**Background**

Steel yards and plate shops move thick plate with chains and clamps. This takes two people and leaves marks on the plate. They need an electro-permanent lifting magnet: a crane attachment that grips by permanent magnetism and uses current only to switch on or off. One person should work it from beside the load. The maker is a small lifting-gear workshop that works in heavy plate and builds about 30 a year.

**Goals**

- Lift 5,000 kg of flat steel plate, 50 mm thick or more, across up to 1 mm of scale, paint or air, with the safety factor of 3 in EN 13155.
- Keep the grip without current, also when the supply fails.
- Switch on or off in less than 3 s.
- Offer reduced grip in several steps, for picking up and for a test lift.
- Never release a hanging load through one wrong push or one fault in the control electronics.
- Show its state to people around the load, and accept a plug-in pendant.

**Constraints**

- With everything that hangs from the hook it may weigh 550 kg at most. The cranes are rated 6.3 t.
- The body is at most 950 mm wide and 520 mm high, without the lifting gear above it.
- The hook bears at most 1.2 m above the plate. It needs a ring opening at least 95 mm wide.
- Supply: 400 V, 50 Hz, three phases and earth, from a 32 A IEC 60309 socket. The controller rides on the magnet; there is no floor cabinet.
- Indoor yard duty with dust, splashes, knocks and slack lifting gear falling on top: IP54.
- Middle price: buyers compare cost, but not at the expense of grip or safety.
- There is no press tooling for plate, and any mould must pay for itself on a few hundred pieces a year.

**Design reasoning**

**What the magnet must hold**

5,000 kg with a factor of 3 means a breakaway force of 5,000 × 9.81 × 3 = 147 kN, across 1 mm of air. The crane carries the load and the magnet, about 5,500 kg or 54 kN. These two forces size nearly everything: the first the pole field, the second the lugs and sling.

**Many small poles, because the plate is only 50 mm thick**

The simplest field has one round pole inside a ring. With 0.20 m² of pole in all, the inner pole is 359 mm across and sends 0.137 Wb into the plate at 1.35 T. That flux must leave through a band 1,128 mm round and 50 mm deep, which would need 2.4 T. Mild steel saturates near 2 T, so this layout loses.

I split the area into twelve poles, 130 mm square, alternating north and south like a chessboard. The area is 12 × 0.0169 = 0.203 m², and 147 kN needs 1.35 T, or 22.8 mWb a pole. An outer pole has only two neighbours, so the plate beside it carries 22.8 mWb / (2 × 130 × 50 mm²) = 1.75 T. That is high but possible. Thinner plate costs payload.

The poles stand four by four at 155 mm pitch, without the corners. A full sixteen would need a body near the 950 mm limit. Scaling the filled disc's estimated 380 kg by area adds about 84 kg and breaks the mass limit. With twelve, the body is 860 mm wide.

**Two kinds of magnet to a pole, one of which can be turned**

Behind each pole lies an AlNiCo disc, 122 × 40 mm, inside a coil. Neodymium blocks fill the 25 mm gaps round the poles. The AlNiCo gives 1.26 T over 0.0113 m², or 14.2 mWb, and the four blocks round a pole give about the same. When the AlNiCo opposes them, the flux closes inside the body. When it is reversed, both feed the pole: 28.4 mWb with no air or leakage. Across 1 mm my estimate leaves about 23.2, against the 22.8 needed.

Each coil has 68 turns and takes 150 A peaks: 10,200 ampere-turns, or 255 kA/m over 40 mm before air gap and steel take their share. All coils at once, in two parallel groups, would draw 300 A. So the two groups of six fire in turn, each for 50 half waves of one sign. At 50 Hz that is 1 s a group, 2 s in all.

**The disc and its face**

Yoke and outer frame are one steel casting with a cross-shaped pocket 70 mm deep. Milling that pocket from solid would turn 0.0224 m³, or 176 kg of steel, into chips for each magnet. The 30 mm of yoke over the pocket carries an AlNiCo's flux away. From an outer pole to its two neighbours that is 14.2 mWb / (2 × 155 × 30 mm²) = 1.53 T.

Each mild steel pole sits on two 12 mm dowels and is held by one M12 screw. Both are stainless, so that they don't short the magnets. At 28.4 mWb a pole is pulled with about 19 kN, so the screw sees 19 kN / 84 mm² = 226 MPa. That needs class A4-70, which yields at 450 MPa; preload and fatigue are still to be worked out. The screw's thread is blind in the yoke, which keeps water and resin out of the housing. Resin fills the pocket. Frame and poles keep 0.4 mm of stock until then, and the whole face is ground at once, since any step between poles would act as air gap.

**Three legs and a low hook**

On four legs, two opposite ones can end up with all the load: 54 / (2 sin 49°) = 36 kN each. Three legs share a centred load at 54 / (3 sin 49°) = 24 kN, so I take three. A leg 545 mm long puts the hook 370 + 411 + 236 = 1,017 mm above the plate.

Each lug is S355 plate, 92 × 32 mm, with its pin 270 mm above the deck. Its heel is cut off by 12 mm to clear the wall's weld, which leaves 80 mm on the deck. The inward pull of 15.7 kN bends that foot by 15.7 kN × 270 mm / 34,100 mm³ = 124 MPa, and the upward pull adds 7 MPa. The wall behind the lug and the weld metal in its cut heel help, but I don't count on them. S355 this thick yields at 345 MPa, against 131 MPa in all. But when a front-heavy load slackens the rear leg, the front lugs carry everything, partly sideways: that case and the weld's fatigue must be worked out before release. The foot is bevelled from both sides and welded right through.

The sling is bought: 13 mm grade 80, rated 11.2 t, with 6.5 t shackles.

**A hexagon for the controller**

A round drum would need a curved panel seat and shaped lug edges. A hexagon, 652 mm across flats, gives flat seats for panel, lugs, socket and cable gland. It is one 6 mm strip with six rolled corners and one weld, which needs no press tool.

A 57 mm deep hood covers the panel, where the main switch's knob stands 47.5 mm out from the wall. Two beacons, 123 mm high, stand on the lid under a guard of 10 mm plate with 135 mm of room, because the slack sling lands there.

**No release in the air**

The rear lug has a slot instead of a round eye. When the sling goes slack, its shackle bolt drops 30 mm and lowers a steel flag in front of a fail-safe inductive switch. Under load the flag's lower edge is 9 mm above the switch.

The release contactor gets its coil supply only through the SAFE and DEMAG buttons, two relays pulled by that switch, and the other contactor's mirror contact, all in series. Neither the processor nor a shorted thyristor can close that circuit.

**Wiring**

Two phases do the work; the third ends at the main switch. Power wires run in two ducts; a third duct and clipped looms take most of the signal wires. The cable's sheath is clamped at the gland, and the earth core is the longest, so that it comes taut last. Four coil leads pass through the yoke in a sealed gland. The lid's wires hang in a loop, so the lid can be set aside while still connected.

On mains alone the beacons would go dark when the supply fails, while the plate still hangs. A 12 V battery of 2 Ah behind the logic board then feeds the processor and the lit beacon: 2 W / 12 V + 0.03 A = 0.2 A, which lasts 10 h, or 5 h when the battery has lost half its capacity. It can't feed a contactor. If the magnet is off, the board disconnects the battery after a minute.

**Building and servicing it**

The housing and lugs are welded to the preheated disc first. Pole face, pocket and holes are milled after that, so weld distortion is cut away. With the body face up, coils, AlNiCo, poles and side magnets go in, then resin, then the final grind. The controller is built on its own 4 mm chassis and lowered onto four rubber mounts. Panel, lid and sling follow.

For service, seven screws free the lid, and four nuts free the chassis once its wires are off. The coils are potted and can't be repaired singly. I accept that for a sealed pocket.

**Check against the brief**

- 5,000 kg at factor 3 across 1 mm: to be tested. I estimate about 152 kN against 147 kN, a margin of only 3 per cent, which warm magnets can use up, so their loss must be worked out. Payload falls to an estimated 4,200 kg at 1.5 mm of air, and to 4,000 kg on 30 mm plate.
- Holding without current: met; the flux is permanent.
- Switching: 2 s by design against 3 s; full reversal in that time is to be tested.
- Reduced grip: four selector steps are wired; the unwritten program must set their levels, and their strengths are to be tested. No flux sensor proves the grip, so the operator must make a test lift.
- Safe release: missed. By its wiring, which is to be tested, neither a single push nor a processor or thyristor fault can release the load. The switch watches the rear leg only, and a front-heavy load can slacken that leg in the air; SAFE and DEMAG together would then drop the plate. Before the design is released, all three legs must be watched, so that any taut leg blocks the DEMAG pulse. The model doesn't have this yet. To be worked out are slots in the front lugs, how the slack sling lies on lid and guard with those shackles 30 mm lower, and how three switches pull the two relays.
- State and pendant: the pendant is met in hardware, with an eight-pole socket; the state is missed, although there are two beacons and a battery for them. The controller's program isn't included, and must be written before the first magnet is sold. It has to light the green beacon after full pulses and the red one in any other state, and to remember the state when the battery is flat.
- Mass: not shown. The estimate, about 500 kg, is only 9 per cent under 550 kg, so the first magnet must be weighed. With the load, 5.5 t hangs from a 6.3 t crane.
- Body: met, 860 mm wide and 472 mm high.
- Hook: met, 1,017 mm high, with a ring 110 mm wide inside.
- Supply: plug and voltage met. The pulse is 75 A rms for 2 s, so the socket needs a slow breaker; that it holds is to be tested.
- IP54: to be tested.
- Knocks and falling gear: not shown. A chain link, 47 mm wide, can strike a beacon through the guard roof's 88 mm windows, so these must become narrower.
- One person beside the load: not shown. 5,000 kg of 50 mm plate covers 12.7 m² and can put the panel out of reach; release by pendant must be worked out.
- Tooling: met for plate, which needs no press tools. The mould for 360 bobbins a year is not costed.
- Price: not costed; it must be before release.

design.py (build123d, millimetres) builds the pieces and their assembly, and ends with product, the parts list, where each made piece names the folder of its shop programs. Its other words: bodies: what moves as one, the first standing still; joins: how the copies of a body hold; joints: a tree, each at 0 in the pose drawn; flexible: thin and springy; stops: copies that meet at the end of a range; cables: drawn only; order: each copy with the way it comes from, and how far; show: about six seconds of the product at work; set: formed after fitting; slack: loose by nature, but captive; part_of: the larger machine; in_place: wound, tied or threaded where it sits; yearly: how many are made in a year; spec: the ratings, loads, sizes and flows of such a product; tools: tool points with their payload. Part 1 of 4:

FILE: design.py
"""Round electro-permanent lifting magnet for 5000 kg of plate, with its controller on board and a three-leg chain sling."""
import math

from build123d import *


UP = (Align.CENTER, Align.CENTER, Align.MIN)
DOWN = (Align.CENTER, Align.CENTER, Align.MAX)


def corners(x, y):
    return [(-x, -y), (x, -y), (x, y), (-x, y)]


# Disc: yoke and neutral frame in one steel casting
DISC_D, DISC_H, DISC_CHAMFER = 860, 100, 2
FACE_D, FACE_H = 770, 20  # raised pole face
SKIM = 0.4  # stays on frame and poles until they are potted, and is then ground off the whole face at once
RIM_HOLE_D, RIM_HOLE_DEPTH, RIM_HOLE_Z = 10, 20, 81

# Pole field: six north and six south poles like a chessboard. A pole's AlNiCo and its four neodymium blocks give 14.2 mWb each, and cancel
# when it is off. On plate of 50 mm or more it breaks away at 178, 152, 126 and 96 kN across 0.5, 1, 1.5 and 2 mm of air. With the factor 3 of
# EN 13155 it lifts 5000 kg up to 1 mm of air, 4200 kg at 1.5 mm and 3200 kg at 2 mm; on plate of 30 mm 4000 kg, of 20 mm 2000 kg
POLE, POLE_H, POLE_PITCH, POLE_ROWS = 130, 30, 155, 4
POLE_SCREW, POLE_SCREW_L, POLE_SCREW_HOLE, POLE_COUNTERBORE, POLE_SEAT = 12, 70, 13.5, 20, 16
POLE_TAP_DEPTH, POLE_DRILL_DEPTH = 19, 22  # blind in the yoke, so that neither resin nor water gets through
DOWEL_D, DOWEL_L, DOWEL_PITCH = 12, 85, 80  # two to a pole, pressed through H7 holes in the yoke until flush with the deck, which also seals these
DOWEL_SLIP, DOWEL_DEPTH, DOWEL_DRILL, DOWEL_DRILL_DEPTH, DOWEL_CLEAR, LEAD_IN = 12.05, 16, 11.8, 17, 13, 0.8  # their holes in pole and AlNiCo
POLE_GAP = POLE_PITCH - POLE
ALNICO_D, ALNICO_H = 122, 40
NEO_L, NEO_H, NEO_GLUE, NEO_CHAMFER = 112, 25, 0.2, 1.5
BOBBIN_BORE, BOBBIN_TUBE, BOBBIN_D, BOBBIN_H, BOBBIN_FILLET, BOBBIN_DRAFT = 122.6, 128, 151, 39.5, 0.6, 0.6
POLE_CHEEK, YOKE_CHEEK, CHEEK_TAPER = 2.8, 5.1, 0.9
WINDING_D, WINDING_WIRE = 143, 1.7  # four layers of 17 turns, over their tape: 4 mm inside the cheeks, and about 6 mm from steel round their rims
EAR_W, EAR_REACH, EAR_DRAFT, GROOVE_X, GROOVE_W, GROOVE_DEPTH = 24, 90, 2, -2, 3, 2
COIL_PIN_D, COIL_PIN_L, COIL_PIN_SEAT, COIL_PIN_X, COIL_PIN_Y, WRAP_D, WRAP_H = 2, 16, 2.6, 7, 84, 5.6, 3.6
PEG_D, PEG_H, PEG_Y, PEG_HOLE, PEG_HOLE_DEPTH = 4, 4, 82, 4.5, 6
LEAD_THREAD, LEAD_DRILL, LEAD_TAP_DEPTH, LEAD_OFFSET = 20, 18.5, 13, 3  # the gland that takes the four coil leads through the yoke
LEAD_GLAND_AF, LEAD_GLAND_H, LEAD_GLAND_THREAD_L = 24, 26, 10
LINK_LEVELS = (60, 57, 54)
LEADS_AT = (0, -POLE_PITCH)
POCKET_H, POCKET_R = POLE_H + ALNICO_H, 12
POCKET_LONG = POLE_ROWS * POLE_PITCH + POLE_GAP
POCKET_SHORT = POCKET_LONG - 2 * POLE_PITCH
BOBBIN_Z, EAR_Z = POCKET_H - BOBBIN_H, BOBBIN_H - YOKE_CHEEK + CHEEK_TAPER
ROWS = [(k - (POLE_ROWS - 1) / 2) * POLE_PITCH for k in range(POLE_ROWS)]
POLES = [(x, y) for y in ROWS for x in ROWS if min(abs(x), abs(y)) < ROWS[-1]]
POLE_DOWELS = [(0, s * DOWEL_PITCH / 2) for s in (-1, 1)]
DOWELS = [(x + i, y + j) for x, y in POLES for i, j in POLE_DOWELS]
HOLD_DOWNS, HOLD_DOWN_D, HOLD_DOWN_DEPTH = corners(ROWS[2], ROWS[3] + DOWEL_PITCH / 2), 18, 5  # four dowel holes are sunk on both sides for the mill's screws
NEO_SIDES = {(x + i * POLE_PITCH / 2, y + j * POLE_PITCH / 2, 90 * abs(i)): n for n, (x, y) in enumerate(POLES) for i, j in ((1, 0), (0, 1), (-1, 0), (0, -1))}
NEOS = [Location((x, y, BOBBIN_Z - NEO_H), (0, 0, turn)) for x, y, turn in NEO_SIDES]  # they stop on the bobbins' cheeks
COIL_PLACES = {(x, y): Location((x, y, BOBBIN_Z), math.degrees(math.atan2(x - math.copysign(POLE_PITCH, x), math.copysign(POLE_PITCH, y) - y)))
               for x, y in POLES}  # the three ears of a quarter point to one crossing
COIL_PINS = [Pos(s * COIL_PIN_X, COIL_PIN_Y, EAR_Z + COIL_PIN_SEAT) for s in (-1, 1)]  # start and finish
PEGS = [((place * Pos(0, PEG_Y)).position.X, (place * Pos(0, PEG_Y)).position.Y) for place in COIL_PLACES.values()]
SERIES = [(0.5, -1.5), (0.5, -0.5), (1.5, -0.5), (1.5, 0.5), (0.5, 1.5), (0.5, 0.5)]  # the coils of one half, as the current takes them
COIL_GROUPS = [[(side * i * POLE_PITCH, j * POLE_PITCH) for i, j in SERIES] for side in (-1, 1)]

# Housing: a hexagon with a flat face to the front
WALL_A, WALL_R, WALL_T, WALL_H = 326, 65, 6, 210  # A: from the axis to a flat
WALL_SEAM = 1  # welded shut behind the rear lug
FLANGE_T, FLANGE_A, FLANGE_R, WELD_GAP = 8, 292, 60, 0.1  # the flange lies on the wall's cut edge, which may stray 2 mm under it
LID_T, LID_SETBACK, LID_SCREW, LID_SCREW_L, LID_SCREW_HOLE = 6, 2, 8, 20, 9
GASKET_T, GASKET_SET = 4, 2.5  # closed-cell EPDM foam under lid and panel, free and squeezed
GASKET_SINK = (GASKET_T - GASKET_SET) / 2  # a gasket is drawn free, and reaches so far into each face that presses it
SPACERS = {LID_SCREW: (8.4, 14), 4: (4.3, 8)}  # bore and outside of the rings in the gaskets that the screws clamp
SPACER_HOLES = {LID_SCREW: 13.5, 4: 7.7}  # the foam grips the rings while lid and panel go on
BONDED_SEAL_ID, BONDED_SEAL_WEB, BONDED_SEAL_OD, BONDED_SEAL_T, BONDED_SEAL_LIP = 8.7, 10.6, 14, 1, 0.15  # under the lid's screws
WALL_TOP = DISC_H + WALL_H
FLANGE_TOP = WALL_TOP + FLANGE_T
LID_Z = FLANGE_TOP + GASKET_SET
LID_TOP = LID_Z + LID_T
LID_SCREW_RINGS = {349: (0, 60, 120, 180), 305: (210, 270, 330)}  # radius and angles: four corners, and the middles of the three front edges
LID_SCREWS = [(r * math.cos(math.radians(a)), r * math.sin(math.radians(a))) for r, angles in LID_SCREW_RINGS.items() for a in angles]

# Lugs
LUG_ANGLES = {"left": 210, "right": 330, "rear": 90}
LUG_W, LUG_PIN_H, LUG_HOLE, LUG_LEAD_IN = 92, 270, 27, 1
LUG_T = 32  # as rolled, plate of 35 can jam in the shackle's jaw of 36
LUG_BEVEL, LUG_SNIPE, FOOT_FILLET, SIDE_FILLET = 14, 12, 8, 6  # the foot is welded right through, and its heel clears the wall's fillet
SLACK_TRAVEL, SLOT_W = 30, 26  # the rear shackle's forged bolt drops so far in a slot when the sling is slack
PIN_R = WALL_A + LUG_W / 2
PIN_Z = DISC_H + LUG_PIN_H

# Hood over the panel, and the low guard on the rear left face
HOOD_W, HOOD_H, HOOD_DEPTH, HOOD_T, HOOD_R = 246, 208, 57, 6, 8
LIP_H, LIP_SETBACK = 14, 2
SOCKET_GUARD_W, SOCKET_GUARD_H, SOCKET_GUARD_DEPTH, SOCKET_ANGLE = 130, 75, 83, 150
SOCKET_Z, SOCKET_THREAD, SOCKET_PINS, SOCKET_PIN_R, SOCKET_DEPTH = 137, 22, 8, 6, 22  # pendant socket

# Beacon guard and beacons
GUARD_L, GUARD_W, GUARD_H, GUARD_T, GUARD_TURN = 260, 122, 145, 10, 30
WINDOW_D, WINDOW_H, WINDOW_PITCH = 88, 76, 120
BEACON_PITCH, BEACON_D, BEACON_RIM_D, BEACON_LENS_D = 108, 68, 72, 66
BEACON_FOOT_H, BEACON_BASE_H, BEACON_LENS_TOP, BEACON_H = 45, 56, 111, 123
BEACON_WALL, BEACON_SPIGOT_L, BEACON_BORE, BEACON_LAMP_D, BEACON_LAMP_H = 2.5, 16, 14, 30, 62
BLANK_D, BLANK_H = 32, 4  # blanking plug between the beacons

# Panel, seen from the front; buttons and lamp to IEC 60947-5-1, 22 mm
PANEL_W, PANEL_H, PANEL_T, PANEL_R, PANEL_Z = 220, 140, 3, 3, 201
OPENING_W, OPENING_H, OPENING_R = 194, 114, 6
PANEL_SCREWS, PANEL_SCREW_L = corners(103, 63), 12
MAIN_AT, SELECTOR_AT, LAMP_AT = (-62, 3), (-4, 30), (-4, -24)
BUTTONS = {"pick up": (42, 30), "demag": (80, 30), "safe": (42, -24), "full mag": (80, -24)}
BARREL_D, BARREL_HOLE, BARREL_L, KEY_W, KEY_REACH, NOTCH_W, NOTCH_REACH = 22, 22.3, 18, 3, 12.2, 3.2, 13
RING_NUT_D, RING_NUT_H = 28, 5
BEZEL_D, BEZEL_TOP_D, BEZEL_H, CAP_D, BUTTON_TRAVEL = 30, 27, 13, 24, 4
BLOCK_W, BLOCK_L, BLOCK_DEPTH, BLOCK_ENTRY = 30, 40, 52, 14
LAMP_D, LAMP_COLLAR_H, LAMP_LENS_D, LAMP_H, LAMP_DEPTH, LAMP_ENTRY = 30, 7, 26, 13, 42, 5
MAIN_PLATE, MAIN_PLATE_T, MAIN_RING_D, MAIN_RING_BORE, MAIN_RING_TOP, MAIN_FLOOR = 72, 11, 64, 47, 28, 19
MAIN_GRIP_W, MAIN_GRIP_ENDS, MAIN_GRIP_TOP, MAIN_SHAFT_D = 12, (8, -33), 42, 8
MAIN_BLOCK, MAIN_DEPTH, MAIN_ENTRY_PITCH, MAIN_ENTRY_DEPTH = 64, 64, 18, 45
SELECTOR_D, SELECTOR_DEPTH, SELECTOR_BUSH_D, SELECTOR_BUSH_L, SELECTOR_HOLE = 26, 14.5, 10, 8, 10.3
SELECTOR_FLAT, SELECTOR_SHAFT_D, SELECTOR_SHAFT_L = 1, 6, 20  # a flat on the bush keeps it from turning
SELECTOR_LUGS, SELECTOR_LUG_L = [(0, 0), *corners(7, 7)], 6
KNOB_D, KNOB_TOP_D, KNOB_H, KNOB_RECESS, COLLET_D = 28, 26, 24, 4, 10

# Rating plate on the ledge under the panel
RATING_L, RATING_W, RATING_T, RATING_R, RATING_Y = 88, 26, 1, 3, -400
RIVET_PITCH, RIVET_D, RIVET_L, RIVET_HOLE, RIVET_DEPTH = 74, 3, 8, 3.3, 10
RIVET_HEAD_D, RIVET_HEAD_H, RIVET_BORE = 6.3, 1.2, 2
RIVET_DRILL, RIVET_SWELL = 3.1, 0.04  # the mandrel swells the shank's end into its hole in the disc

# Supply: cable 4 G 6, elbow gland M32 x 1.5, plug to IEC 60309-2, 32 A, 3P + E, 6 h
CABLE_D = 19
ELBOW_OFFSET, ELBOW_Z, ELBOW_LEAN, ELBOW_THREAD, ELBOW_THREAD_L = 60, 143, 30, 32, 15  # the elbow
ELBOW_D, ELBOW_BORE, ELBOW_OUT, ELBOW_NECK, ELBOW_REACH, ELBOW_AF = 38, 25, 28, 24, 58, 42
CLAMP_AT, CLAMP_L, CLAMP_D, CLAMP_W, CLAMP_EAR, CLAMP_GAP = 40, 13, 30, 46, 5, 2  # the saddle that anchors the sheath
CLAMP_BITE, CLAMP_SCREW, CLAMP_SCREW_PITCH, TRUMPET_D = 0.5, 5, 36, 34
PLUG_AT, PLUG_TURN, PLUG_L = (-55, -339, 380), 3, 210
PLUG_NUT_D, PLUG_NUT_L, PLUG_NUT_AF, PLUG_HEX_L, PLUG_NECK_D = 48, 24, 56, 8, 40
PLUG_SHROUD_D, PLUG_SHROUD_BORE, PLUG_SHROUD_DEPTH, PLUG_PIN_CIRCLE, PLUG_PIN_D, PLUG_EARTH_D, PLUG_PIN_L = 57.3, 49.7, 46, 25, 6, 8, 45
PLUG_OUTLINE = [(54, 32), (56, 42), (66, 44), (66, 49), (59, 51), (68, 150), (78, 152), (78, 157), (56, 158), (56, 192), (PLUG_SHROUD_D, 193)]  # diameter, station
PLUG_KEY_W, PLUG_KEY_REACH, PLUG_KEY_L, PLUG_BOSS = 5, 32, 16, (-122, 110, 7)  # BOSS: its angle, station and radius
PLUG_CABLE_END = 62

# Sling: bow shackles 6.5 t, coupling links and chain 13 mm to EN 818-2 and EN 1677, master link 32 mm
BOW_WIRE, BOW_R, BOW_NECK, BOW_TURN = 22, 40, 26.5, 30
BOW_EYE_D, BOW_EYE_T, BOW_EYE_FILLET, BOW_BORE = 50, 23, 7, 25.4
BOW_HALF = BOW_R * (2 * math.cos(math.radians(BOW_TURN)) - 1)
BOW_CROWN = BOW_NECK + 2 * BOW_R * math.sin(math.radians(BOW_TURN)) + BOW_R
BOLT_D, BOLT_THREAD, BOLT_AF, BOLT_HEAD_H, BOLT_GRIP, BOLT_END = 25, 24, 36, 17, 41, 68  # GRIP, END: from the shackle's middle
BOLT_NUT_H, BOLT_CROSS_D, BOLT_CROSS_AT = 12, 6.3, 60.5
SLOT_L = SLACK_TRAVEL + BOLT_D - SLOT_W  # between its ends' centres
SPLIT_PIN_OPENED_D = 5.8  # diameter over both legs
SPLIT_PIN_OPENED_L = 40  # length from the eye's foot to the end of the short leg
SPLIT_PIN_OPENED_C = 11.5  # width of the eye
SPLIT_PIN_OPENED_B = 12.6  # height of the eye
SPLIT_PIN_OPENED_A = 4  # the long leg beyond the short one
SPLIT_PIN_OPENED_PIN = 24  # diameter of the pin or bolt that it goes through
SPLIT_PIN_OPENED_OPEN = 60  # angle by which each leg is bent
HALF_WIRE, HALF_R, HALF_NECK, HALF_BOSS_D, HALF_EYE_D, HALF_EYE_T, HALF_EYE_SHIFT = 18, 27, 30, 24, 28, 9.6, 5
COUPLING_PIN_D, COUPLING_PIN_L, COUPLING_SLEEVE_D, COUPLING_SLEEVE_L = 12, 73, 18, 33
LINK_WIRE, LINK_R, LINK_STRAIGHT = 13, 17, 18
MASTER_WIRE, MASTER_R, MASTER_STRAIGHT = 32, 71, 110
LINK_PLAY = 1.5  # between two linked wires as they lie

# Slack-chain interlock: a collar on the rear bolt lowers a flag in front of a fail-safe inductive switch in the wall
COLLAR_D, COLLAR_L, COLLAR_BORE, COLLAR_CHAMFER = 48, 34, 24.5, 1
SPRING_PIN_D, SPRING_PIN_L, SPRING_PIN_WALL, SPRING_PIN_CHAMFER, SPRING_PIN_SLOT = 6, 40, 1.2, 1.3, 0.7  # through collar and bolt
SHIM, SHIM_PLAY = (25.5, 50, 1.5), 0.15  # bore, outside, thickness: picked to suit the jaw, so that the bolt tilts 1 degree at most
FLAG_W, FLAG_L, FLAG_T, FLAG_R = 30, 71, 6, 3
SENSOR_Z, SENSOR_D, SENSOR_L, SENSOR_GAP, SENSOR_AF, SENSOR_NUT_H, SENSOR_CABLE_D = 257, 18, 90, 3, 24, 4, 6
TAB_X, TAB_TOP, TAB_L, TAB_DEPTH, TAB_CHEEK, TAB_T, TAB_R = -30, 290, 102, 72, 55, 6, 6  # a roof over the switch, which also guides the flag
TAB_SLOT_W, TAB_SLOT_L, TAB_SLOT_AT = 7, 54, 48
COLLAR_AT = BOLT_GRIP + BOLT_NUT_H
SENSOR_X = -COLLAR_AT - COLLAR_L / 2
FLAG_TOP = PIN_Z - SLACK_TRAVEL - COLLAR_D / 2
SENSOR_OUT = LUG_W / 2 - FLAG_T / 2 - SENSOR_GAP  # its face, from the wall

# Controller
MOUNT_D, MOUNT_H, MOUNT_THREAD, MOUNT_STUD_L, MOUNT_TAP_DEPTH, MOUNT_DRILL_DEPTH = 25, 20, 6, 18, 20, 23
MOUNTS = [(x, y) for y in (-195, 185) for x in (-180, 180)]
CHASSIS_W, CHASSIS_L, CHASSIS_Y, CHASSIS_T, CHASSIS_R, CHASSIS_HOLE = 470, 410, -5, 4, 60, 32
CHASSIS_TOP = DISC_H + MOUNT_H + CHASSIS_T
RAIL_W, RAIL_CHANNEL, RAIL_H, RAIL_T, RAIL_L, RAIL_AT, RAIL_SCREW_PITCH = 35, 27, 7.5, 1, 232, (-90, -85), 216  # top hat TH 35-7.5 to EN 60715
RAIL_BARB, RAIL_ARM = 0.6, 14
ENTRY_DEPTH = 8  # of the pockets in which wires are clamped
FUSE_W, FUSE_L, FUSE_H, FUSE_ENTRY_H, FUSE_XS = 17.5, 78, 59, 20, (-185, -167, -149, -131)
CONTACTOR_W, CONTACTOR_L, CONTACTOR_H, CONTACTOR_XS = 45, 80, 85, (-99, -53)  # magnetise, release
END_CLAMP_W, END_CLAMP_L, END_CLAMP_H, END_CLAMP_XS = 9, 48, 30, (-199, 1, 19)
CONTACTOR_PITCH, CONTACTOR_ENTRY_H, CONTACTOR_COIL, CONTACTOR_MIRROR = 13, 43, (19, 12), (7, 26)  # COIL, MIRROR: x and height of their pockets
TERMINAL_W, TERMINAL_L, TERMINAL_H, TERMINAL_ENTRY_H = 8, 48, 42, 18
COIL_TERMINAL_XS, EARTH_TERMINAL_X = (-17, -8, 10), -26  # group A, group B, their common return
DUCT_L, DUCT_W, DUCT_H, DUCT_T, DUCT_SLOT, DUCT_PITCH, DUCT_SILL, DUCT_SCREW_PITCH = 200, 40, 60, 1.5, 7, 12.5, 6, 150
DUCT_COVER_H, DUCT_BARB = 5, 0.5
DUCT_SLOTS = [(k + 0.5) * DUCT_PITCH - DUCT_L / 2 for k in range(round(DUCT_L / DUCT_PITCH))]
DUCT_ATS = [(-115, -160, 0), (-105, -5, 0), (70, 0, 90)]  # x, y and turn: two for 400 V, one for signals
CLIP_D, SMALL_CLIP_D, CLIP_W, CLIP_T, CLIP_BEND, CLIP_PLAY, CLIP_HOLE, CLIP_SCREW_AT, CLIP_END = 8, 6, 10, 1.2, 1, 0.2, 4.4, 12, 17
CLIP_LEGS = 2 * CLIP_T + CLIP_PLAY
FEED_X, PANEL_LOOM_X, LID_LOOM_X, PENDANT_Y, SENSOR_CABLE_Y = -229, 140, 82, 164, 188
CLIP_ATS = [(FEED_X, -125, 0), (FEED_X, -45, 0), (PANEL_LOOM_X, -170, 0), (LID_LOOM_X, 125, 0)]
SMALL_CLIP_ATS = [(-140, PENDANT_Y, 90), (-20, PENDANT_Y, 90), (20, SENSOR_CABLE_Y, -90)]
LOOM_Z, SMALL_LOOM_Z = (CHASSIS_TOP + CLIP_T + d / 2 for d in (CLIP_D, SMALL_CLIP_D))
SINK_AT, SINK_W, SINK_L, SINK_H, SINK_BASE = (-55, 95), 103, 120, 40, 6
SINK_FIN, SINK_FINS, SINK_FIN_PITCH, SINK_FIN_H, SINK_SIDE, SINK_FOOT = 2, 9, 10, 28, 3, 14
SINK_SCREWS = corners(58, 45)
MODULE_W, MODULE_L, MODULE_H, MODULE_BASE, MODULE_XS = 45, 60, 23, 3, (-25, 25)
MODULE_SCREW_PITCH, MODULE_SCREW_L, MODULE_ENTRY_X, MODULE_ENTRY_H = 47.6, 10, 13, 12
DIODE_AT, DIODE_L, DIODE_W, DIODE_H, DIODE_SCREW_PITCH, DIODE_PITCH, DIODE_ENTRY_H = (-172, 55), 93, 20, 30, 80, 20, 18
BATTERY_AT, BATTERY_L, BATTERY_W, BATTERY_H, BATTERY_SCREW_PITCH, BATTERY_ENTRY = (156, 137), 101, 54, 42, 88, 4  # keeps the beacons lit without supply
CT_AT, CT_T, CT_W, CT_BORE, CT_FOOT_L, CT_FOOT_T, CT_SCREW_PITCH, CT_ENTRY = (COIL_TERMINAL_XS[2], -42), 16, 28, 12, 48, 3, 38, 4
CT_AXIS_H = RAIL_H + TERMINAL_ENTRY_H
TRANSFORMER_AT, TRANSFORMER_W, TRANSFORMER_L, TRANSFORMER_H, TRANSFORMER_STACK, TRANSFORMER_FOOT_T = (-170, 115), 78, 60, 67, 28, 2
TRANSFORMER_SCREWS, TRANSFORMER_ENTRIES, TRANSFORMER_STRIP = corners(33, 23), (-18, -9, 9, 18), 14
BOARD_AT, BOARD_W, BOARD_L, BOARD_T, BOARD_R, BOARD_HOLE = (155, 0), 200, 100, 1.6, 3, 3.2
BOARD_SCREWS = [(x, y) for y in (-45, 45) for x in (-95, -32, 32, 95)]
STANDOFF_H, STANDOFF_STUD_L, STANDOFF_AF = 10, 6, 5.5
HEADER_PITCH, HEADER_PIN_HOLE, HEADER_W, HEADER_H = 3.81, 1.2, 7.2, 20
HEADERS = {  # ways, the place of pin 1, and the turn
    "J1": (2, 60, 41, 0), "J2": (8, -22, 41, 0), "J3": (4, 12, 41, 0), "J4": (2, -48, 41, 0), "J5": (8, -91, -34, 90),
    "J6": (8, -91, 2, 90), "J7": (4, 41, 41, 0), "J8": (4, 73, 41, 0), "J9": (8, -86, 41, 0), "J10": (2, 91, 18, 90)}
RELAYS, RELAY_PINS, RELAY_PIN_HOLE = [(70, 4), (70, -14)], [(x, y) for x in (0, 15, 20, 25) for y in (0, -7.5)], 1.5
STUD_D, STUD_L, STUD_FLANGE_H, CLIP_STUD_L = 6, 16, 1, 10
SPRING_WASHER_OD, SPRING_WASHER_S, SPRING_WASHER_B = 11.8, 1.6, 2.5
EARTH_TAPS, EARTH_SCREW_L = [(-125, -255), (-55, -228), (10, -280), (30, -240)], 16  # supply, rail, panel, lid
RING_D, RING_T, RING_BARREL_D, RING_BARREL_AT, RING_L = 12, 1, 6.6, 12, 26
POWER_WIRE, CORE_WIRE, COIL_WIRE, SIGNAL_WIRE, WIRE_BEND = 4, 4.5, 2.4, 1.6, 3.2  # BEND: radius in diameters

CLEARANCE = {3: 3.4, 4: 4.5, 6: 6.6}
TAP_DRILL = {3: 2.5, 4: 3.3, 6: 5, 8: 6.8, 12: 10.2, 18: 17}
PANEL_WASHER = (4.3, 9, 0.8)  # bore, outside, thickness
RAIL_SCREWS = [(RAIL_AT[0] + s * RAIL_SCREW_PITCH / 2, RAIL_AT[1]) for s in (-1, 1)]
CT_SCREWS = [(CT_AT[0] + s * CT_SCREW_PITCH / 2, CT_AT[1]) for s in (-1, 1)]
DIODE_SCREWS = [(DIODE_AT[0] + s * DIODE_SCREW_PITCH / 2, DIODE_AT[1]) for s in (-1, 1)]
BATTERY_SCREWS = [(BATTERY_AT[0] + s * BATTERY_SCREW_PITCH / 2, BATTERY_AT[1]) for s in (-1, 1)]
SINK_FEET = [(SINK_AT[0] + x, SINK_AT[1] + y) for x, y in SINK_SCREWS]
TRANSFORMER_FEET = [(TRANSFORMER_AT[0] + x, TRANSFORMER_AT[1] + y) for x, y in TRANSFORMER_SCREWS]
DUCT_SCREWS, CLIP_SCREWS = ([(x + r * math.cos(math.radians(turn)), y + r * math.sin(math.radians(turn))) for x, y, turn in places for r in reaches]
                            for places, reaches in ((DUCT_ATS, (-DUCT_SCREW_PITCH / 2, DUCT_SCREW_PITCH / 2)), (CLIP_ATS + SMALL_CLIP_ATS, (CLIP_SCREW_AT,))))
DEVICE_SCREWS = [(x, y, seat) for places, seat in (  # M4 in the chassis, and the thickness that each clamps
    (RAIL_SCREWS, RAIL_T), (DUCT_SCREWS, DUCT_T), (CLIP_SCREWS, CLIP_LEGS), (CT_SCREWS, CT_FOOT_T), (DIODE_SCREWS, MODULE_BASE),
    (SINK_FEET, SINK_SIDE), (TRANSFORMER_FEET, TRANSFORMER_FOOT_T), (BATTERY_SCREWS, MODULE_BASE)) for x, y in places]
STANDOFFS = [(BOARD_AT[0] - y, BOARD_AT[1] + x) for x, y in BOARD_SCREWS]
MODULE_SCREWS = [(x, s * MODULE_SCREW_PITCH / 2) for x in MODULE_XS for s in (-1, 1)]
RIVETS = [(s * RIVET_PITCH / 2, RATING_Y) for s in (-1, 1)]


def on_wall(angle, offset, z, out=0):
    """A place on the wall's face that looks toward angle: x to the right as seen from outside, y up, z outward."""
    return Rot(0, 0, angle + 90) * Pos(offset, -WALL_A - out, z) * Rot(90, 0, 0)


FRONT = 270
WALL_HOLES = [  # angle, offset, height over the pole face, diameter
    (LUG_ANGLES["left"], ELBOW_OFFSET, ELBOW_Z, ELBOW_THREAD + 0.5), (SOCKET_ANGLE, 0, SOCKET_Z, SOCKET_THREAD + 0.5)]
WALL_TAPS = [(LUG_ANGLES["rear"], -SENSOR_X, SENSOR_Z, SENSOR_D), *[(FRONT, x, PANEL_Z + y, 4) for x, y in PANEL_SCREWS]]
LID_HOLES = [(Rot(0, 0, GUARD_TURN) * Pos(0, s * BEACON_PITCH / 2)).position for s in (1, -1, 0)]

# Places
FLIP = Rot(180, 0, 0)
PANEL = on_wall(FRONT, 0, PANEL_Z, GASKET_SET + PANEL_T)
MAIN, SELECTOR, LAMP = (PANEL * Pos(*at) for at in (MAIN_AT, SELECTOR_AT, LAMP_AT))
SELECTOR_SEAT = SELECTOR * Pos(0, 0, -PANEL_T)
BUTTON_PLACES = {name: PANEL * Pos(*at) for name, at in BUTTONS.items()}
GUARD = Pos(0, 0, LID_TOP) * Rot(0, 0, GUARD_TURN)
BEACONS = [GUARD * Pos(0, s * BEACON_PITCH / 2) for s in (1, -1)]
ELBOW = on_wall(LUG_ANGLES["left"], ELBOW_OFFSET, ELBOW_Z) * Rot(0, 0, -ELBOW_LEAN)
ELBOW_OUTLET = Plane((0, 0, ELBOW_OUT), x_dir=(1, 0, 0), z_dir=(0, 1, 0))
SOCKET = on_wall(SOCKET_ANGLE, 0, SOCKET_Z)
SENSOR_SEAT = on_wall(LUG_ANGLES["rear"], -SENSOR_X, SENSOR_Z)
SENSOR = SENSOR_SEAT * Pos(0, 0, SENSOR_OUT)
PLUG = Pos(*PLUG_AT) * Rot(0, 0, PLUG_TURN) * Rot(0, 90, 0)
RAIL = Pos(0, RAIL_AT[1], CHASSIS_TOP + RAIL_H)
FUSES = [RAIL * Pos(x, 0) for x in FUSE_XS]
CONTACTORS = [RAIL * Pos(x, 0) for x in CONTACTOR_XS]
COIL_TERMINALS = [RAIL * Pos(x, 0) for x in COIL_TERMINAL_XS]
EARTH_TERMINAL = RAIL * Pos(EARTH_TERMINAL_X, 0)
FRONT_DUCT, MIDDLE_DUCT, SIGNAL_DUCT = DUCTS = [Location((x, y, CHASSIS_TOP), turn) for x, y, turn in DUCT_ATS]
LID_CLIP = Pos(LID_LOOM_X, 20, LID_Z - STUD_FLANGE_H) * FLIP
CLIPS, SMALL_CLIPS = ([Location((x, y, CHASSIS_TOP), turn) for x, y, turn in places] for places in (CLIP_ATS, SMALL_CLIP_ATS))
SINK = Pos(*SINK_AT, CHASSIS_TOP)
MODULES = [SINK * Pos(x, 0, SINK_H) for x in MODULE_XS]
DIODES = Pos(*DIODE_AT, CHASSIS_TOP)
BATTERY = Pos(*BATTERY_AT, CHASSIS_TOP)
CT = Pos(*CT_AT, CHASSIS_TOP) * Rot(0, 0, 90)
TRANSFORMER = Pos(*TRANSFORMER_AT, CHASSIS_TOP)
BOARD = Pos(*BOARD_AT, CHASSIS_TOP + STANDOFF_H) * Rot(0, 0, 90)
HEADER_PLACES = {name: BOARD * Location((x, y, BOARD_T), turn) for name, (_, x, y, turn) in HEADERS.items()}
STUDS = [Pos(30, -110, LID_Z) * FLIP, PANEL * Pos(-50, -46, -PANEL_T) * FLIP]
EARTHS = [Pos(*at, DISC_H) for at in EARTH_TAPS] + [place * Pos(0, 0, STUD_FLANGE_H) for place in STUDS]

# Each leg from its shackle up. A row gives the element's twist on the one before, the way in which its hinge lies, how far
# it can bend each way (None: until it meets something), and its bend at each stage of the lift, from the heap on the guard to the taut sling; all in degrees.
LEGS = {
    "left": [
        (0, 0, 90, (-7, -13, -20, -25, -30, -35, -39, -44, -49)),
        (4, 78, 35, (-22, -17, -15, -14, -12, -10, -8, -4, 0)),
        (0, 0, 90, (-4, -8, -5, -7, 2, 0, 2, 3, 2)),
        (-1, 94, None, (23, 8, 3, 3, 4, 1, 1, 1, -1)),
        (-1, 38, None, (2, 3, 3, 3, 2, 1, -1, 0, 0)),
        (4, 32, None, (0, 1, 0, -1, 1, 0, -1, -1, 0)),
        (4, -21, None, (5, -1, 0, -3, 0, -1, -1, 1, 0)),
        (10, -74, None, (17, 3, -3, 0, -1, -1, -1, 0, 1)),
        (9, 68, None, (1, 0, -2, -1, -1, 1, 2, 1, 0)),
        (14, 6, None, (-77, -65, -52, -55, -41, -39, -28, -7, -2)),
        (5, 184, None, (-60, -55, -44, -46, -37, -33, -32, -19, 0)),
        (0, 0, None, (40, 13, 26, 17, 25, 23, 19, 27, 3)),
    ],
    "right": [
        (0, 0, 90, (-2, -9, -16, -19, -23, -28, -35, -43, -50)),
        (-9, -104, 65, (57, 52, 45, 37, 31, 24, 17, 9, 2)),
        (0, 0, 90, (-7, -5, -5, 1, 2, 1, 0, -1, -2)),
        (-3, 90, None, (-38, -36, -35, -28, -23, -22, -18, -11, -1)),
        (-5, 177, None, (-16, -13, -19, -14, -15, -16, -14, -6, 1)),
        (-5, 52, None, (2, -5, -2, -3, 1, -2, 3, 1, 0)),
        (-6, 2, None, (-67, -64, -59, -46, -39, -31, -22, -12, 0)),
        (-11, 83, None, (74, 69, 63, 52, 37, 25, 20, 8, -1)),
        (-8, 43, None, (-2, 6, -7, 1, -3, 3, -3, 1, -1)),
        (-5, 3, None, (-41, -38, -31, -30, -18, -19, -14, -2, 1)),
        (-2, 80, None, (-6, 4, 2, -1, 1, 6, 0, 6, 0)),
        (0, 0, None, (-53, -31, -23, -13, -8, -13, -3, -4, -4)),
    ],
    "rear": [
        (0, 0, 90, (-13, -18, -24, -30, -35, -39, -44, -46, -47)),
        (-6, -96, 90, (-17, -19, -17, -14, -12, -10, -8, -4, -1)),
        (0, 0, 90, (49, 40, 34, 28, 23, 17, 12, 6, 0)),
        (5, 0, 120, (-7, -6, -7, -2, -2, -2, -1, 1, 0)),
        (3, 103, 70, (14, 12, 12, 13, 13, 10, 7, 3, -1)),
        (0, 6, 120, (47, 38, 33, 27, 23, 19, 12, 6, 0)),
        (0, 57, None, (0, 0, 1, -2, 0, 2, 3, -1, -1)),
        (3, -28, None, (2, 1, -1, 0, 1, -3, 2, -1, 1)),
        (3, 3, None, (65, 48, 54, 41, 45, 35, 28, 13, 0)),
        (6, -69, None, (-1, 8, 0, 0, 4, 0, 4, 2, 1)),
        (0, 87, None, (-17, -15, -8, -12, -9, 0, -21, -6, -1)),
        (0, 0, None, (15, 9, 10, 10, 7, -5, 3, 1, -1)),
    ],
}
MASTER_SEAT = (32, 7, -3)  # how the master link lies in the right leg's top coupling: swing, tip, twist
MASTER_TURN = (-40, -39, -39, -21, -4, -6, 9, 10, 33)  # and how far it has slid round in it at each stage
REAR_RISE = (0, 0, 0, 0, 0, 0, 0, 10, 30)
ELEMENTS = [  # name, wire, and the crowns of its lower and upper end from its origin (None: that end is pinned)
    ("shackle", BOW_WIRE, None, BOW_CROWN),
    ("coupling 1", HALF_WIRE, HALF_NECK + HALF_R, None), ("coupling 2", HALF_WIRE, None, HALF_NECK + HALF_R),
    *[(f"link {n}", LINK_WIRE, LINK_STRAIGHT / 2 + LINK_R, LINK_STRAIGHT / 2 + LINK_R) for n in range(1, 8)],
    ("coupling 3", HALF_WIRE, HALF_NECK + HALF_R, None), ("coupling 4", HALF_WIRE, None, HALF_NECK + HALF_R)]
SHACKLE_SEATS = {leg: Rot(0, 0, angle) * Pos(PIN_R, 0, PIN_Z - SLACK_TRAVEL * (leg == "rear")) * Rot(0, 0, 180) for leg, angle in LUG_ANGLES.items()}
BOLTS = [seat * Rot(90 if leg == "left" else -90, 0, 0) for leg, seat in SHACKLE_SEATS.items()]  # heads to the front


def lay_leg(leg):
    """The hinge (about its own y) and the place of each element of a leg, as it lies on the lid."""
    place, hinges, places = SHACKLE_SEATS[leg], [], []
    for n, ((_, wire, lower, _), (twist, way, _, bends)) in enumerate(zip(ELEMENTS, LEGS[leg])):
        if lower is None:
            hinge = place
            place = hinge * Rot(0, bends[0], 0)
        else:
            _, wire_before, _, upper = ELEMENTS[n - 1]
            apart, share = (wire + wire_before) / 2 + LINK_PLAY, math.sin(math.radians(way)) ** 2
            hinge = place * Pos(upper - apart * share, 0, 0) * Rot(way, 0, 0)
            place = hinge * Rot(0, bends[0], 0) * Rot(90 + twist - way, 0, 0) * Pos(lower - apart * (1 - share), 0, 0)
        hinges.append(hinge)
        places.append(place)
    return hinges, places


LEG_HINGES, LEG_PLACES = ({leg: lay_leg(leg)[k] for leg in LEGS} for k in (0, 1))
MASTER_HINGE = LEG_PLACES["right"][-1] * Pos(HALF_NECK, 0) * Rot(0, 0, MASTER_SEAT[0]) * Rot(0, MASTER_SEAT[1], 0) * Rot(90 + MASTER_SEAT[2], 0, 0) * Pos(MASTER_R, 0)
MASTER = MASTER_HINGE * Rot(0, 0, MASTER_TURN[0]) * Pos(MASTER_STRAIGHT / 2, 0)

CABLE_WAY = [
    (-245, -280, 237), (-220, -325, 256), (-200, -374, 236), (-177, -410, 195), (-143, -440, 154), (-101, -469, 120), (-47, -491, 100),
    (13, -500, 105), (66, -494, 134), (99, -475, 181), (108, -449, 234), (96, -420, 282), (68, -385, 318), (35, -346, 335),
    (18, -299, 347), (35, -253, 357), (77, -224, 354), (120, -198, 342), (149, -155, 341), (155, -107, 361), (139, -65, 391),
    (109, -26, 414), (80, 18, 433), (57, 63, 455), (27, 105, 477), (-18, 136, 488), (-72, 145, 484), (-124, 131, 467),
    (-162, 100, 443), (-187, 57, 418), (-198, 10, 393), (-197, -39, 370), (-184, -90, 354), (-159, -139, 346), (-127, -184, 341),
    (-87, -223, 337), (-39, -250, 337), (13, -269, 337), (55, -299, 337), (81, -343, 335), (102, -387, 326), (142, -414, 322),
    (189, -412, 329), (229, -387, 341), (258, -349, 353), (274, -304, 367), (274, -256, 383), (258, -210, 395), (230, -167, 396),
    (199, -126, 387), (171, -85, 370), (144, -42, 354), (118, 3, 342), (92, 49, 337), (62, 95, 337), (25, 135, 337),
    (-24, 158, 337), (-79, 159, 337), (-132, 147, 338), (-181, 122, 340), (-221, 84, 341), (-250, 37, 339), (-268, -15, 338),
    (-274, -71, 340), (-270, -127, 346), (-253, -180, 346), (-226, -229, 343), (-191, -271, 346), (-152, -307, 358), (-106, -331, 373),
]


def coil_pin(pole, entering, level):
    """The current enters a north pole's coil at its start, and a south pole's at its finish."""
    north = round(sum(pole) / POLE_PITCH) % 2 == 0
    at = (COIL_PLACES[pole] * COIL_PINS[north != entering]).position
    return Vector(at.X, at.Y, level)


def coil_links():
    """The bends of each wire that joins a coil to the next; the one from quarter to quarter runs between two rows of windings."""
    links = []
    for group in COIL_GROUPS:
        for n, (a, b) in enumerate(zip(group, group[1:]), 1):
            start, end = coil_pin(a, False, LINK_LEVELS[n % 3]), coil_pin(b, True, LINK_LEVELS[n % 3])
            row = math.copysign(POLE_PITCH, start.X)
            links.append([start, *[Vector(row, at.Y, at.Z) for at in (start, end) if start.Y * end.Y < 0], end])
    return links


def coil_leads():
    """The bends of each group's two leads, from the coil's pin to the top of the gland."""
    leads, level = [], LINK_LEVELS[0]
    for group in COIL_GROUPS:
        first, last = coil_pin(group[0], True, level), coil_pin(group[-1], False, level)
        x, front, rear = math.copysign(LEAD_OFFSET, first.X), LEADS_AT[1] - LEAD_OFFSET, LEADS_AT[1] + LEAD_OFFSET
        for pin, by in ((first, [(first.X, front), (x, front)]), (last, [(last.X, POLE_PITCH), (x, POLE_PITCH), (x, rear)])):
            leads.append([pin, *[Vector(*at, level) for at in by], Vector(*by[-1], DISC_H + LEAD_GLAND_H)])
    return leads


# ---- Sketches that several pieces share


def hexagon(apothem, radius):
    with BuildSketch() as outline:
        RegularPolygon(apothem, 6, major_radius=False)
        fillet(outline.vertices(), radius)
    return outline.sketch


def pocket_outline():
    with BuildSketch() as outline:
        RectangleRounded(POCKET_LONG, POCKET_SHORT, POCKET_R)
        RectangleRounded(POCKET_SHORT, POCKET_LONG, POCKET_R)
    return outline.sketch


def arch(width, height, radius):
    """A rectangle that stands on the x axis, with round upper corners."""
    with BuildSketch() as outline:
        Rectangle(width, height, align=(Align.CENTER, Align.MIN))
        fillet(outline.vertices().group_by(Axis.Y)[-1], radius)
    return outline.sketch


def bobbin_ear():
    """The tongue on a bobbin's yoke cheek that carries its pins."""
    with BuildSketch() as outline:
        with Locations((0, EAR_REACH)):
            Trapezoid(EAR_W, EAR_REACH - BOBBIN_TUBE / 2, 90 + EAR_DRAFT, rotation=180, align=(Align.CENTER, Align.MIN))
        fillet(outline.vertices().group_by(Axis.Y)[-1], 2)
    return outline.sketch


def flatted(d):
    """The section of the selector's bush, or of its hole."""
    with BuildSketch() as outline:
        Circle(d / 2)
        with Locations((0, d / 2)):
            Rectangle(d, 2 * SELECTOR_FLAT, mode=Mode.SUBTRACT)
    return outline.sketch


# ---- Magnet


def make_disc():
    with BuildPart() as disc:
        with Locations((0, 0, FACE_H)):
            Cylinder(DISC_D / 2, DISC_H - FACE_H, align=UP)
        chamfer(disc.edges().filter_by(GeomType.CIRCLE), DISC_CHAMFER)
        Cylinder(FACE_D / 2, FACE_H, align=UP)
        chamfer(disc.edges().group_by(Axis.Z)[0], DISC_CHAMFER)
        extrude(pocket_outline(), POCKET_H, mode=Mode.SUBTRACT)
        with Locations(Pos(0, 0, POCKET_H) * FLIP):  # in the pocket's floor
            with Locations(*POLES):
                CounterSinkHole(POLE_SCREW / 2, POLE_SCREW / 2 + LEAD_IN, POLE_TAP_DEPTH, 90)
                Hole(TAP_DRILL[POLE_SCREW] / 2, POLE_DRILL_DEPTH)
            with Locations(*PEGS):
                Hole(PEG_HOLE / 2, PEG_HOLE_DEPTH)
        with Locations((0, 0, DISC_H)):
            with Locations(*DOWELS):
                CounterSinkHole(DOWEL_D / 2, DOWEL_D / 2 + LEAD_IN, counter_sink_angle=90)
            with Locations(LEADS_AT):
                CounterBoreHole(LEAD_DRILL / 2, LEAD_THREAD / 2, LEAD_TAP_DEPTH)
            with Locations(*MOUNTS, *EARTH_TAPS):
                Hole(MOUNT_THREAD / 2, MOUNT_TAP_DEPTH)
                Hole(TAP_DRILL[MOUNT_THREAD] / 2, MOUNT_DRILL_DEPTH)
            with Locations(*RIVETS):
                Hole(RIVET_DRILL / 2, RIVET_DEPTH)
        with Locations(Pos(0, 0, DISC_H), Pos(0, 0, POCKET_H) * FLIP), Locations(*[(x, y, -HOLD_DOWN_DEPTH) for x, y in HOLD_DOWNS]):
            Cylinder(HOLD_DOWN_D / 2, HOLD_DOWN_DEPTH, align=UP, mode=Mode.SUBTRACT)
            Cone(0, HOLD_DOWN_D / 2, 0.3 * HOLD_DOWN_D, align=DOWN, mode=Mode.SUBTRACT)  # the drill's point
        with Locations(Plane.XZ.offset(DISC_D / 2) * Pos(0, RIM_HOLE_Z)):
            Hole(RIM_HOLE_D / 2, RIM_HOLE_DEPTH)
    return disc.part


def make_pole():
    with BuildPart() as pole:
        Box(POLE, POLE, POLE_H, align=UP)
        with Locations(FLIP):
            CounterBoreHole(POLE_SCREW_HOLE / 2, POLE_COUNTERBORE / 2, POLE_SEAT)
        with Locations((0, 0, POLE_H)), Locations(*POLE_DOWELS):
            CounterSinkHole(DOWEL_SLIP / 2, DOWEL_D / 2 + LEAD_IN, DOWEL_DEPTH, 90)
            Hole(DOWEL_DRILL / 2, DOWEL_DRILL_DEPTH)
    return pole.part


def make_alnico_magnet():
    with BuildPart() as magnet:
        Cylinder(ALNICO_D / 2, ALNICO_H, align=UP)
        chamfer(magnet.edges().filter_by(GeomType.CIRCLE), LEAD_IN)
        Hole(POLE_SCREW_HOLE / 2)
        with Locations(*POLE_DOWELS):
            Hole(DOWEL_CLEAR / 2)
    return magnet.part


def make_neodymium_magnet():
    with BuildPart() as magnet:
        Box(NEO_L, POLE_GAP - 2 * NEO_GLUE, NEO_H, align=UP)
        chamfer(magnet.edges().filter_by(Axis.X), NEO_CHAMFER)
    return magnet.part


def make_bobbin():
    bore, tube, rim = BOBBIN_BORE / 2, BOBBIN_TUBE / 2, BOBBIN_D / 2
    with BuildPart() as bobbin:
        with BuildSketch(Plane.XZ) as section:  # bore and cheeks have draft
            Polygon((bore, 0), (rim, 0), (rim, POLE_CHEEK - CHEEK_TAPER), (tube, POLE_CHEEK), (tube, BOBBIN_H - YOKE_CHEEK), (rim, EAR_Z),
                    (rim, BOBBIN_H), (bore + BOBBIN_H * math.tan(math.radians(BOBBIN_DRAFT)), BOBBIN_H), align=None)
            fillet([corner for corner in section.vertices() if abs(corner.X - tube) < 0.01], BOBBIN_FILLET)
        revolve(axis=Axis.Z)
        extrude(bobbin_ear().moved(Pos(0, 0, EAR_Z)), BOBBIN_H - EAR_Z)
        with Locations((0, PEG_Y, BOBBIN_H)):  # the peg that clocks it in the yoke
            Cone(PEG_D / 2, PEG_D / 2 - 0.2, PEG_H, align=UP)
        with BuildSketch(Plane.XY.offset(BOBBIN_H - YOKE_CHEEK)):  # the start of the wire leaves under the winding, in a groove beside its pin
            with Locations((GROOVE_X, tube)):
                Trapezoid(GROOVE_W, EAR_REACH - tube + 1, 91, align=(Align.CENTER, Align.MIN))
        extrude(amount=GROOVE_DEPTH, mode=Mode.SUBTRACT)
        with Locations(*COIL_PINS):
            Cylinder(COIL_PIN_D / 2, COIL_PIN_SEAT, align=DOWN, mode=Mode.SUBTRACT)
    return bobbin.part


def make_coil_pin():
    with BuildPart() as pin:
        Cylinder(COIL_PIN_D / 2, COIL_PIN_L, align=DOWN)
        chamfer(pin.edges().sort_by(Axis.Z)[-1], 0.3)
    return pin.part


def make_coil_winding():
    top, wrap, inner = BOBBIN_H - YOKE_CHEEK, EAR_Z - WRAP_H / 2, BOBBIN_TUBE / 2 + WINDING_WIRE
    groove = top + GROOVE_DEPTH - WINDING_WIRE / 2 - 0.1
    with BuildPart() as winding:
        with Locations((0, 0, POLE_CHEEK)):
            Cylinder(WINDING_D / 2, top - POLE_CHEEK, align=UP)
        Hole(BOBBIN_TUBE / 2)
        fillet(winding.edges().filter_by(GeomType.CIRCLE), BOBBIN_FILLET)
        with BuildLine() as start:  # from the inner layer along the groove
            FilletPolyline(*[(GROOVE_X, y, z) for y, z in ((inner, wrap), (inner, groove), (COIL_PIN_Y, groove), (COIL_PIN_Y, wrap))], (-COIL_PIN_X, COIL_PIN_Y, wrap), radius=0.9)
        with BuildSketch(Plane.XY.offset(wrap)) as section:
            with Locations((GROOVE_X, inner)):
                Circle(WINDING_WIRE / 2)
        sweep(section.sketch, start.line)
        with Locations(Plane.XZ.offset(-COIL_PIN_Y) * Pos(COIL_PIN_X, wrap)):  # the finish, from the outer layer
            Cylinder(WINDING_WIRE / 2, COIL_PIN_Y - inner, align=UP)
        with Locations((0, COIL_PIN_Y, wrap)), GridLocations(2 * COIL_PIN_X, 0, 2, 1):  # each end is wrapped round its pin
            Cylinder(WRAP_D / 2, WRAP_H)
            Hole(COIL_PIN_D / 2 + 0.05)
    return winding.part


def coil_room():
    """What a coil with its magnet takes up in the resin."""
    with BuildPart() as room:
        with Locations((0, 0, BOBBIN_H)):
            Cylinder(WINDING_D / 2, ALNICO_H, align=DOWN)
            Cylinder(BOBBIN_D / 2, YOKE_CHEEK, align=DOWN)
        Cylinder(BOBBIN_D / 2, POLE_CHEEK, align=UP)
        extrude(bobbin_ear().moved(Pos(0, 0, BOBBIN_H)), -YOKE_CHEEK)
        with Locations((0, COIL_PIN_Y + WRAP_D / 2, EAR_Z)):  # the wire's two ends
            Box(2 * COIL_PIN_X + WRAP_D, COIL_PIN_Y - BOBBIN_TUBE / 2, WRAP_H, align=(Align.CENTER, Align.MAX, Align.MAX))
        with Locations(*COIL_PINS):
            Cylinder(COIL_PIN_D / 2, COIL_PIN_L, align=DOWN)
    return room.part


def make_potting_resin():
    with BuildPart() as resin:
        extrude(pocket_outline(), POCKET_H)
        with Locations((*LEADS_AT, POCKET_H)):  # it stands in the lead hole up to the gland
            Cylinder(LEAD_DRILL / 2, DISC_H - POCKET_H - LEAD_GLAND_THREAD_L, align=UP)
        for bends in coil_links() + coil_leads():  # the wires that it embeds
            with BuildLine() as way:
                if len(bends) > 2:
                    FilletPolyline(*bends, radius=WIRE_BEND * COIL_WIRE)
                else:
                    Line(*bends)
            with BuildSketch(Plane(bends[0], z_dir=bends[1] - bends[0])) as section:
                Circle(COIL_WIRE / 2 + 0.2)
            sweep(section.sketch, way.line, mode=Mode.SUBTRACT)
        with Locations(*POLES):
            Box(POLE, POLE, POLE_H, align=UP, mode=Mode.SUBTRACT)
        with Locations(*NEOS):
            Box(NEO_L, POLE_GAP, NEO_H, align=UP, mode=Mode.SUBTRACT)
        with Locations(*COIL_PLACES.values()):
            add(coil_room(), mode=Mode.SUBTRACT)
    return resin.part


def make_resin_plug():
    with BuildPart() as plug:
        Cylinder(POLE_COUNTERBORE / 2, POLE_SEAT, align=UP)
        with Locations((0, 0, POLE_SEAT)):  # the screw's head
            Cylinder(0.75 * POLE_SCREW, POLE_SCREW, align=DOWN, mode=Mode.SUBTRACT)
    return plug.part


def make_lead_gland():
    with BuildPart() as gland:
        add(dome_nut(LEAD_GLAND_AF, LEAD_GLAND_H, LEAD_THREAD / 2 + 3))
        Cylinder(LEAD_THREAD / 2, LEAD_GLAND_THREAD_L, align=DOWN)
        Cylinder(LEAD_THREAD / 2, LEAD_GLAND_H / 2, align=UP)  # the seal with a hole for each lead
        with Locations(*corners(LEAD_OFFSET, LEAD_OFFSET)):
            Hole(COIL_WIRE / 2 + 0.05)
    return gland.part

# ---- Housing


def make_wall():
    with BuildPart() as wall:
        extrude(hexagon(WALL_A, WALL_R) - hexagon(WALL_A - WALL_T, WALL_R - WALL_T), WALL_H)
        with Locations((0, WALL_A)):
            Box(WALL_SEAM, 4 * WALL_T, WALL_H, align=UP, mode=Mode.SUBTRACT)
        with BuildSketch(on_wall(FRONT, 0, PANEL_Z - DISC_H)):
            RectangleRounded(OPENING_W, OPENING_H, OPENING_R)
        extrude(amount=-WALL_T, mode=Mode.SUBTRACT)
        for angle, offset, z, d in WALL_HOLES + WALL_TAPS:
            with Locations(on_wall(angle, offset, z - DISC_H)):
                Hole(d / 2, 2 * WALL_T)
    return wall.part


def make_lid_flange():
    with BuildPart() as flange:
        extrude(hexagon(WALL_A - LID_SETBACK, WALL_R - LID_SETBACK) - hexagon(FLANGE_A, FLANGE_R), FLANGE_T)
        with Locations(*LID_SCREWS):
            Hole(LID_SCREW / 2)
    return flange.part


def make_lid_gasket():
    with BuildPart() as gasket:
        extrude(hexagon(WALL_A - LID_SETBACK, WALL_R - LID_SETBACK) - hexagon(FLANGE_A, FLANGE_R), GASKET_T)
        with Locations(*LID_SCREWS):
            Hole(SPACER_HOLES[LID_SCREW] / 2)
    return gasket.part


def make_lid():
    with BuildPart() as lid:
        extrude(hexagon(WALL_A - LID_SETBACK, WALL_R - LID_SETBACK), LID_T)
        with Locations(*LID_SCREWS):
            Hole(LID_SCREW_HOLE / 2)
        with Locations(*LID_HOLES):
            Hole(BARREL_HOLE / 2)
    return lid.part


def lug_outline():
    with BuildSketch() as outline:
        Rectangle(LUG_W, LUG_PIN_H, align=(Align.CENTER, Align.MIN))
        chamfer(outline.vertices().group_by(Axis.Y)[0].sort_by(Axis.X)[0], LUG_SNIPE)
        with Locations((0, LUG_PIN_H)):
            Circle(LUG_W / 2)
    return outline.sketch


def lug(travel):
    with BuildPart() as plate:
        with BuildSketch():
            add(lug_outline())
            with Locations((0, LUG_PIN_H - travel / 2)):
                if travel:
                    SlotCenterToCenter(SLOT_L, SLOT_W, 90, mode=Mode.SUBTRACT)
                else:
                    Circle(LUG_HOLE / 2, mode=Mode.SUBTRACT)
        extrude(amount=LUG_T)
        chamfer([edge for face in plate.faces().filter_by(Axis.Z) for wire in face.inner_wires() for edge in wire.edges()], LUG_LEAD_IN)
        with BuildSketch(Plane.YZ):  # a bevel of 45 degrees on each side of the foot
            with Locations((0, 0), (0, LUG_T)):
                RegularPolygon(LUG_BEVEL, 4)
        extrude(amount=LUG_W, both=True, mode=Mode.SUBTRACT)
    return plate.part


def make_lug():
    return lug(0)


def make_rear_lug():
    return lug(SLACK_TRAVEL)


def make_lug_weld():
    """It fills the foot's bevels, stands out round them as a fillet, and runs up the wall on both sides."""
    with BuildPart() as bead:
        for y, fillet_leg in ((0, FOOT_FILLET), (LUG_BEVEL, 0)):
            with BuildSketch(Plane.XZ.offset(-y)):
                with Locations((-LUG_W / 2, LUG_T / 2)):
                    Rectangle(LUG_W + fillet_leg, LUG_T + 2 * fillet_leg, align=(Align.MIN, Align.CENTER))
        loft()
        with BuildSketch(Plane.XZ):
            with Locations((-LUG_W / 2, LUG_T / 2)):
                Trapezoid(LUG_T + 2 * SIDE_FILLET, SIDE_FILLET, 45, rotation=-90, align=(Align.CENTER, Align.MIN))
        extrude(amount=-WALL_H)
        add(make_lug(), mode=Mode.SUBTRACT)
    return bead.part


def bent_hood(width, height, depth):
    with BuildPart() as hood:
        extrude(arch(width, height, HOOD_R + HOOD_T) - arch(width - 2 * HOOD_T, height - HOOD_T, HOOD_R), depth)
    return hood.part


def make_hood():
    return bent_hood(HOOD_W, HOOD_H, HOOD_DEPTH)


def make_socket_guard():
    return bent_hood(SOCKET_GUARD_W, SOCKET_GUARD_H, SOCKET_GUARD_DEPTH)


def make_drip_lip():
    with BuildPart() as lip:
        extrude(arch(HOOD_W - 2 * (HOOD_T + WELD_GAP), LIP_H, HOOD_R), HOOD_T)
    return lip.part


def make_sensor_tab():
    """Its roof lies along x from the origin, with the wall at y = 0, and its cheek is bent up."""
    with BuildPart() as tab:
        with BuildSketch(Plane.XZ) as section:
            Rectangle(TAB_L, TAB_CHEEK, align=Align.MIN)
            fillet(section.vertices().group_by(Axis.X)[-1].sort_by(Axis.Y)[0], TAB_R + TAB_T)
            with Locations((-TAB_T - 2 * TAB_R, TAB_T)):
                RectangleRounded(TAB_L + 2 * TAB_R, 2 * TAB_CHEEK, TAB_R, align=Align.MIN, mode=Mode.SUBTRACT)
        extrude(amount=-TAB_DEPTH)
        with BuildSketch():
            with Locations((TAB_SLOT_AT, LUG_W / 2)):
                RectangleRounded(TAB_SLOT_L, TAB_SLOT_W, 1)
        extrude(amount=TAB_T, mode=Mode.SUBTRACT)
    return tab.part


def make_sensor_flag():
    with BuildPart() as flag:
        extrude(arch(FLAG_W, FLAG_L, FLAG_R), FLAG_T)
    return flag.part


def make_guard_leg():
    with BuildPart() as leg:
        with BuildSketch():
            Rectangle(GUARD_W, GUARD_H - GUARD_T, align=(Align.CENTER, Align.MIN))
            with Locations((0, WINDOW_H)):
                Circle(WINDOW_D / 2, mode=Mode.SUBTRACT)
        extrude(amount=GUARD_T)
    return leg.part


def make_guard_roof():
    with BuildPart() as roof:
        with BuildSketch():
            Rectangle(GUARD_W, GUARD_L)
            with GridLocations(0, WINDOW_PITCH, 1, 2):
                Circle(WINDOW_D / 2, mode=Mode.SUBTRACT)
        extrude(amount=GUARD_T)
    return roof.part


def make_panel():
    with BuildPart() as panel:
        with BuildSketch():
            RectangleRounded(PANEL_W, PANEL_H, PANEL_R)
            with Locations(*PANEL_SCREWS):
                Circle(CLEARANCE[4] / 2, mode=Mode.SUBTRACT)
            with Locations(MAIN_AT, LAMP_AT, *BUTTONS.values()):
                Circle(BARREL_HOLE / 2, mode=Mode.SUBTRACT)
            with Locations(MAIN_AT, *BUTTONS.values()):  # notches against turning
                Rectangle(NOTCH_W, NOTCH_REACH, align=(Align.CENTER, Align.MIN), mode=Mode.SUBTRACT)
            with Locations(SELECTOR_AT):
                add(flatted(SELECTOR_HOLE), mode=Mode.SUBTRACT)
        extrude(amount=PANEL_T)
    return panel.part


def make_panel_gasket():
    with BuildPart() as gasket:
        with BuildSketch():
            RectangleRounded(PANEL_W, PANEL_H, PANEL_R)
            RectangleRounded(OPENING_W, OPENING_H, OPENING_R, mode=Mode.SUBTRACT)
            with Locations(*PANEL_SCREWS):
                Circle(SPACER_HOLES[4] / 2, mode=Mode.SUBTRACT)
        extrude(amount=GASKET_T)
    return gasket.part


def make_rating_plate():
    with BuildPart() as plate:
        with BuildSketch():
            RectangleRounded(RATING_L, RATING_W, RATING_R)
            with GridLocations(RIVET_PITCH, 0, 2, 1):
                Circle(RIVET_HOLE / 2, mode=Mode.SUBTRACT)
        extrude(amount=RATING_T)
    return plate.part


def make_sensor_collar():
    with BuildPart() as collar:
        Cylinder(COLLAR_D / 2, COLLAR_L, align=UP)
        Hole(COLLAR_BORE / 2)
        chamfer(collar.edges().filter_by(GeomType.CIRCLE), COLLAR_CHAMFER)
        with Locations(Plane.YZ * Pos(0, BOLT_CROSS_AT - COLLAR_AT)):  # in line with the bolt's cross hole
            Hole(SPRING_PIN_D / 2)
    return collar.part


# ---- Controller


def make_chassis():
    with BuildPart() as chassis:
        with BuildSketch():
            with Locations((0, CHASSIS_Y)):
                RectangleRounded(CHASSIS_W, CHASSIS_L, CHASSIS_R)
        extrude(amount=CHASSIS_T)
        with Locations(LEADS_AT):
            Hole(CHASSIS_HOLE / 2)
        with Locations(*MOUNTS):
            Hole(CLEARANCE[MOUNT_THREAD] / 2)
        with Locations(*[(x, y) for x, y, _ in DEVICE_SCREWS]):
            Hole(4 / 2)
        with Locations(*STANDOFFS):
            Hole(3 / 2)
    return chassis.part
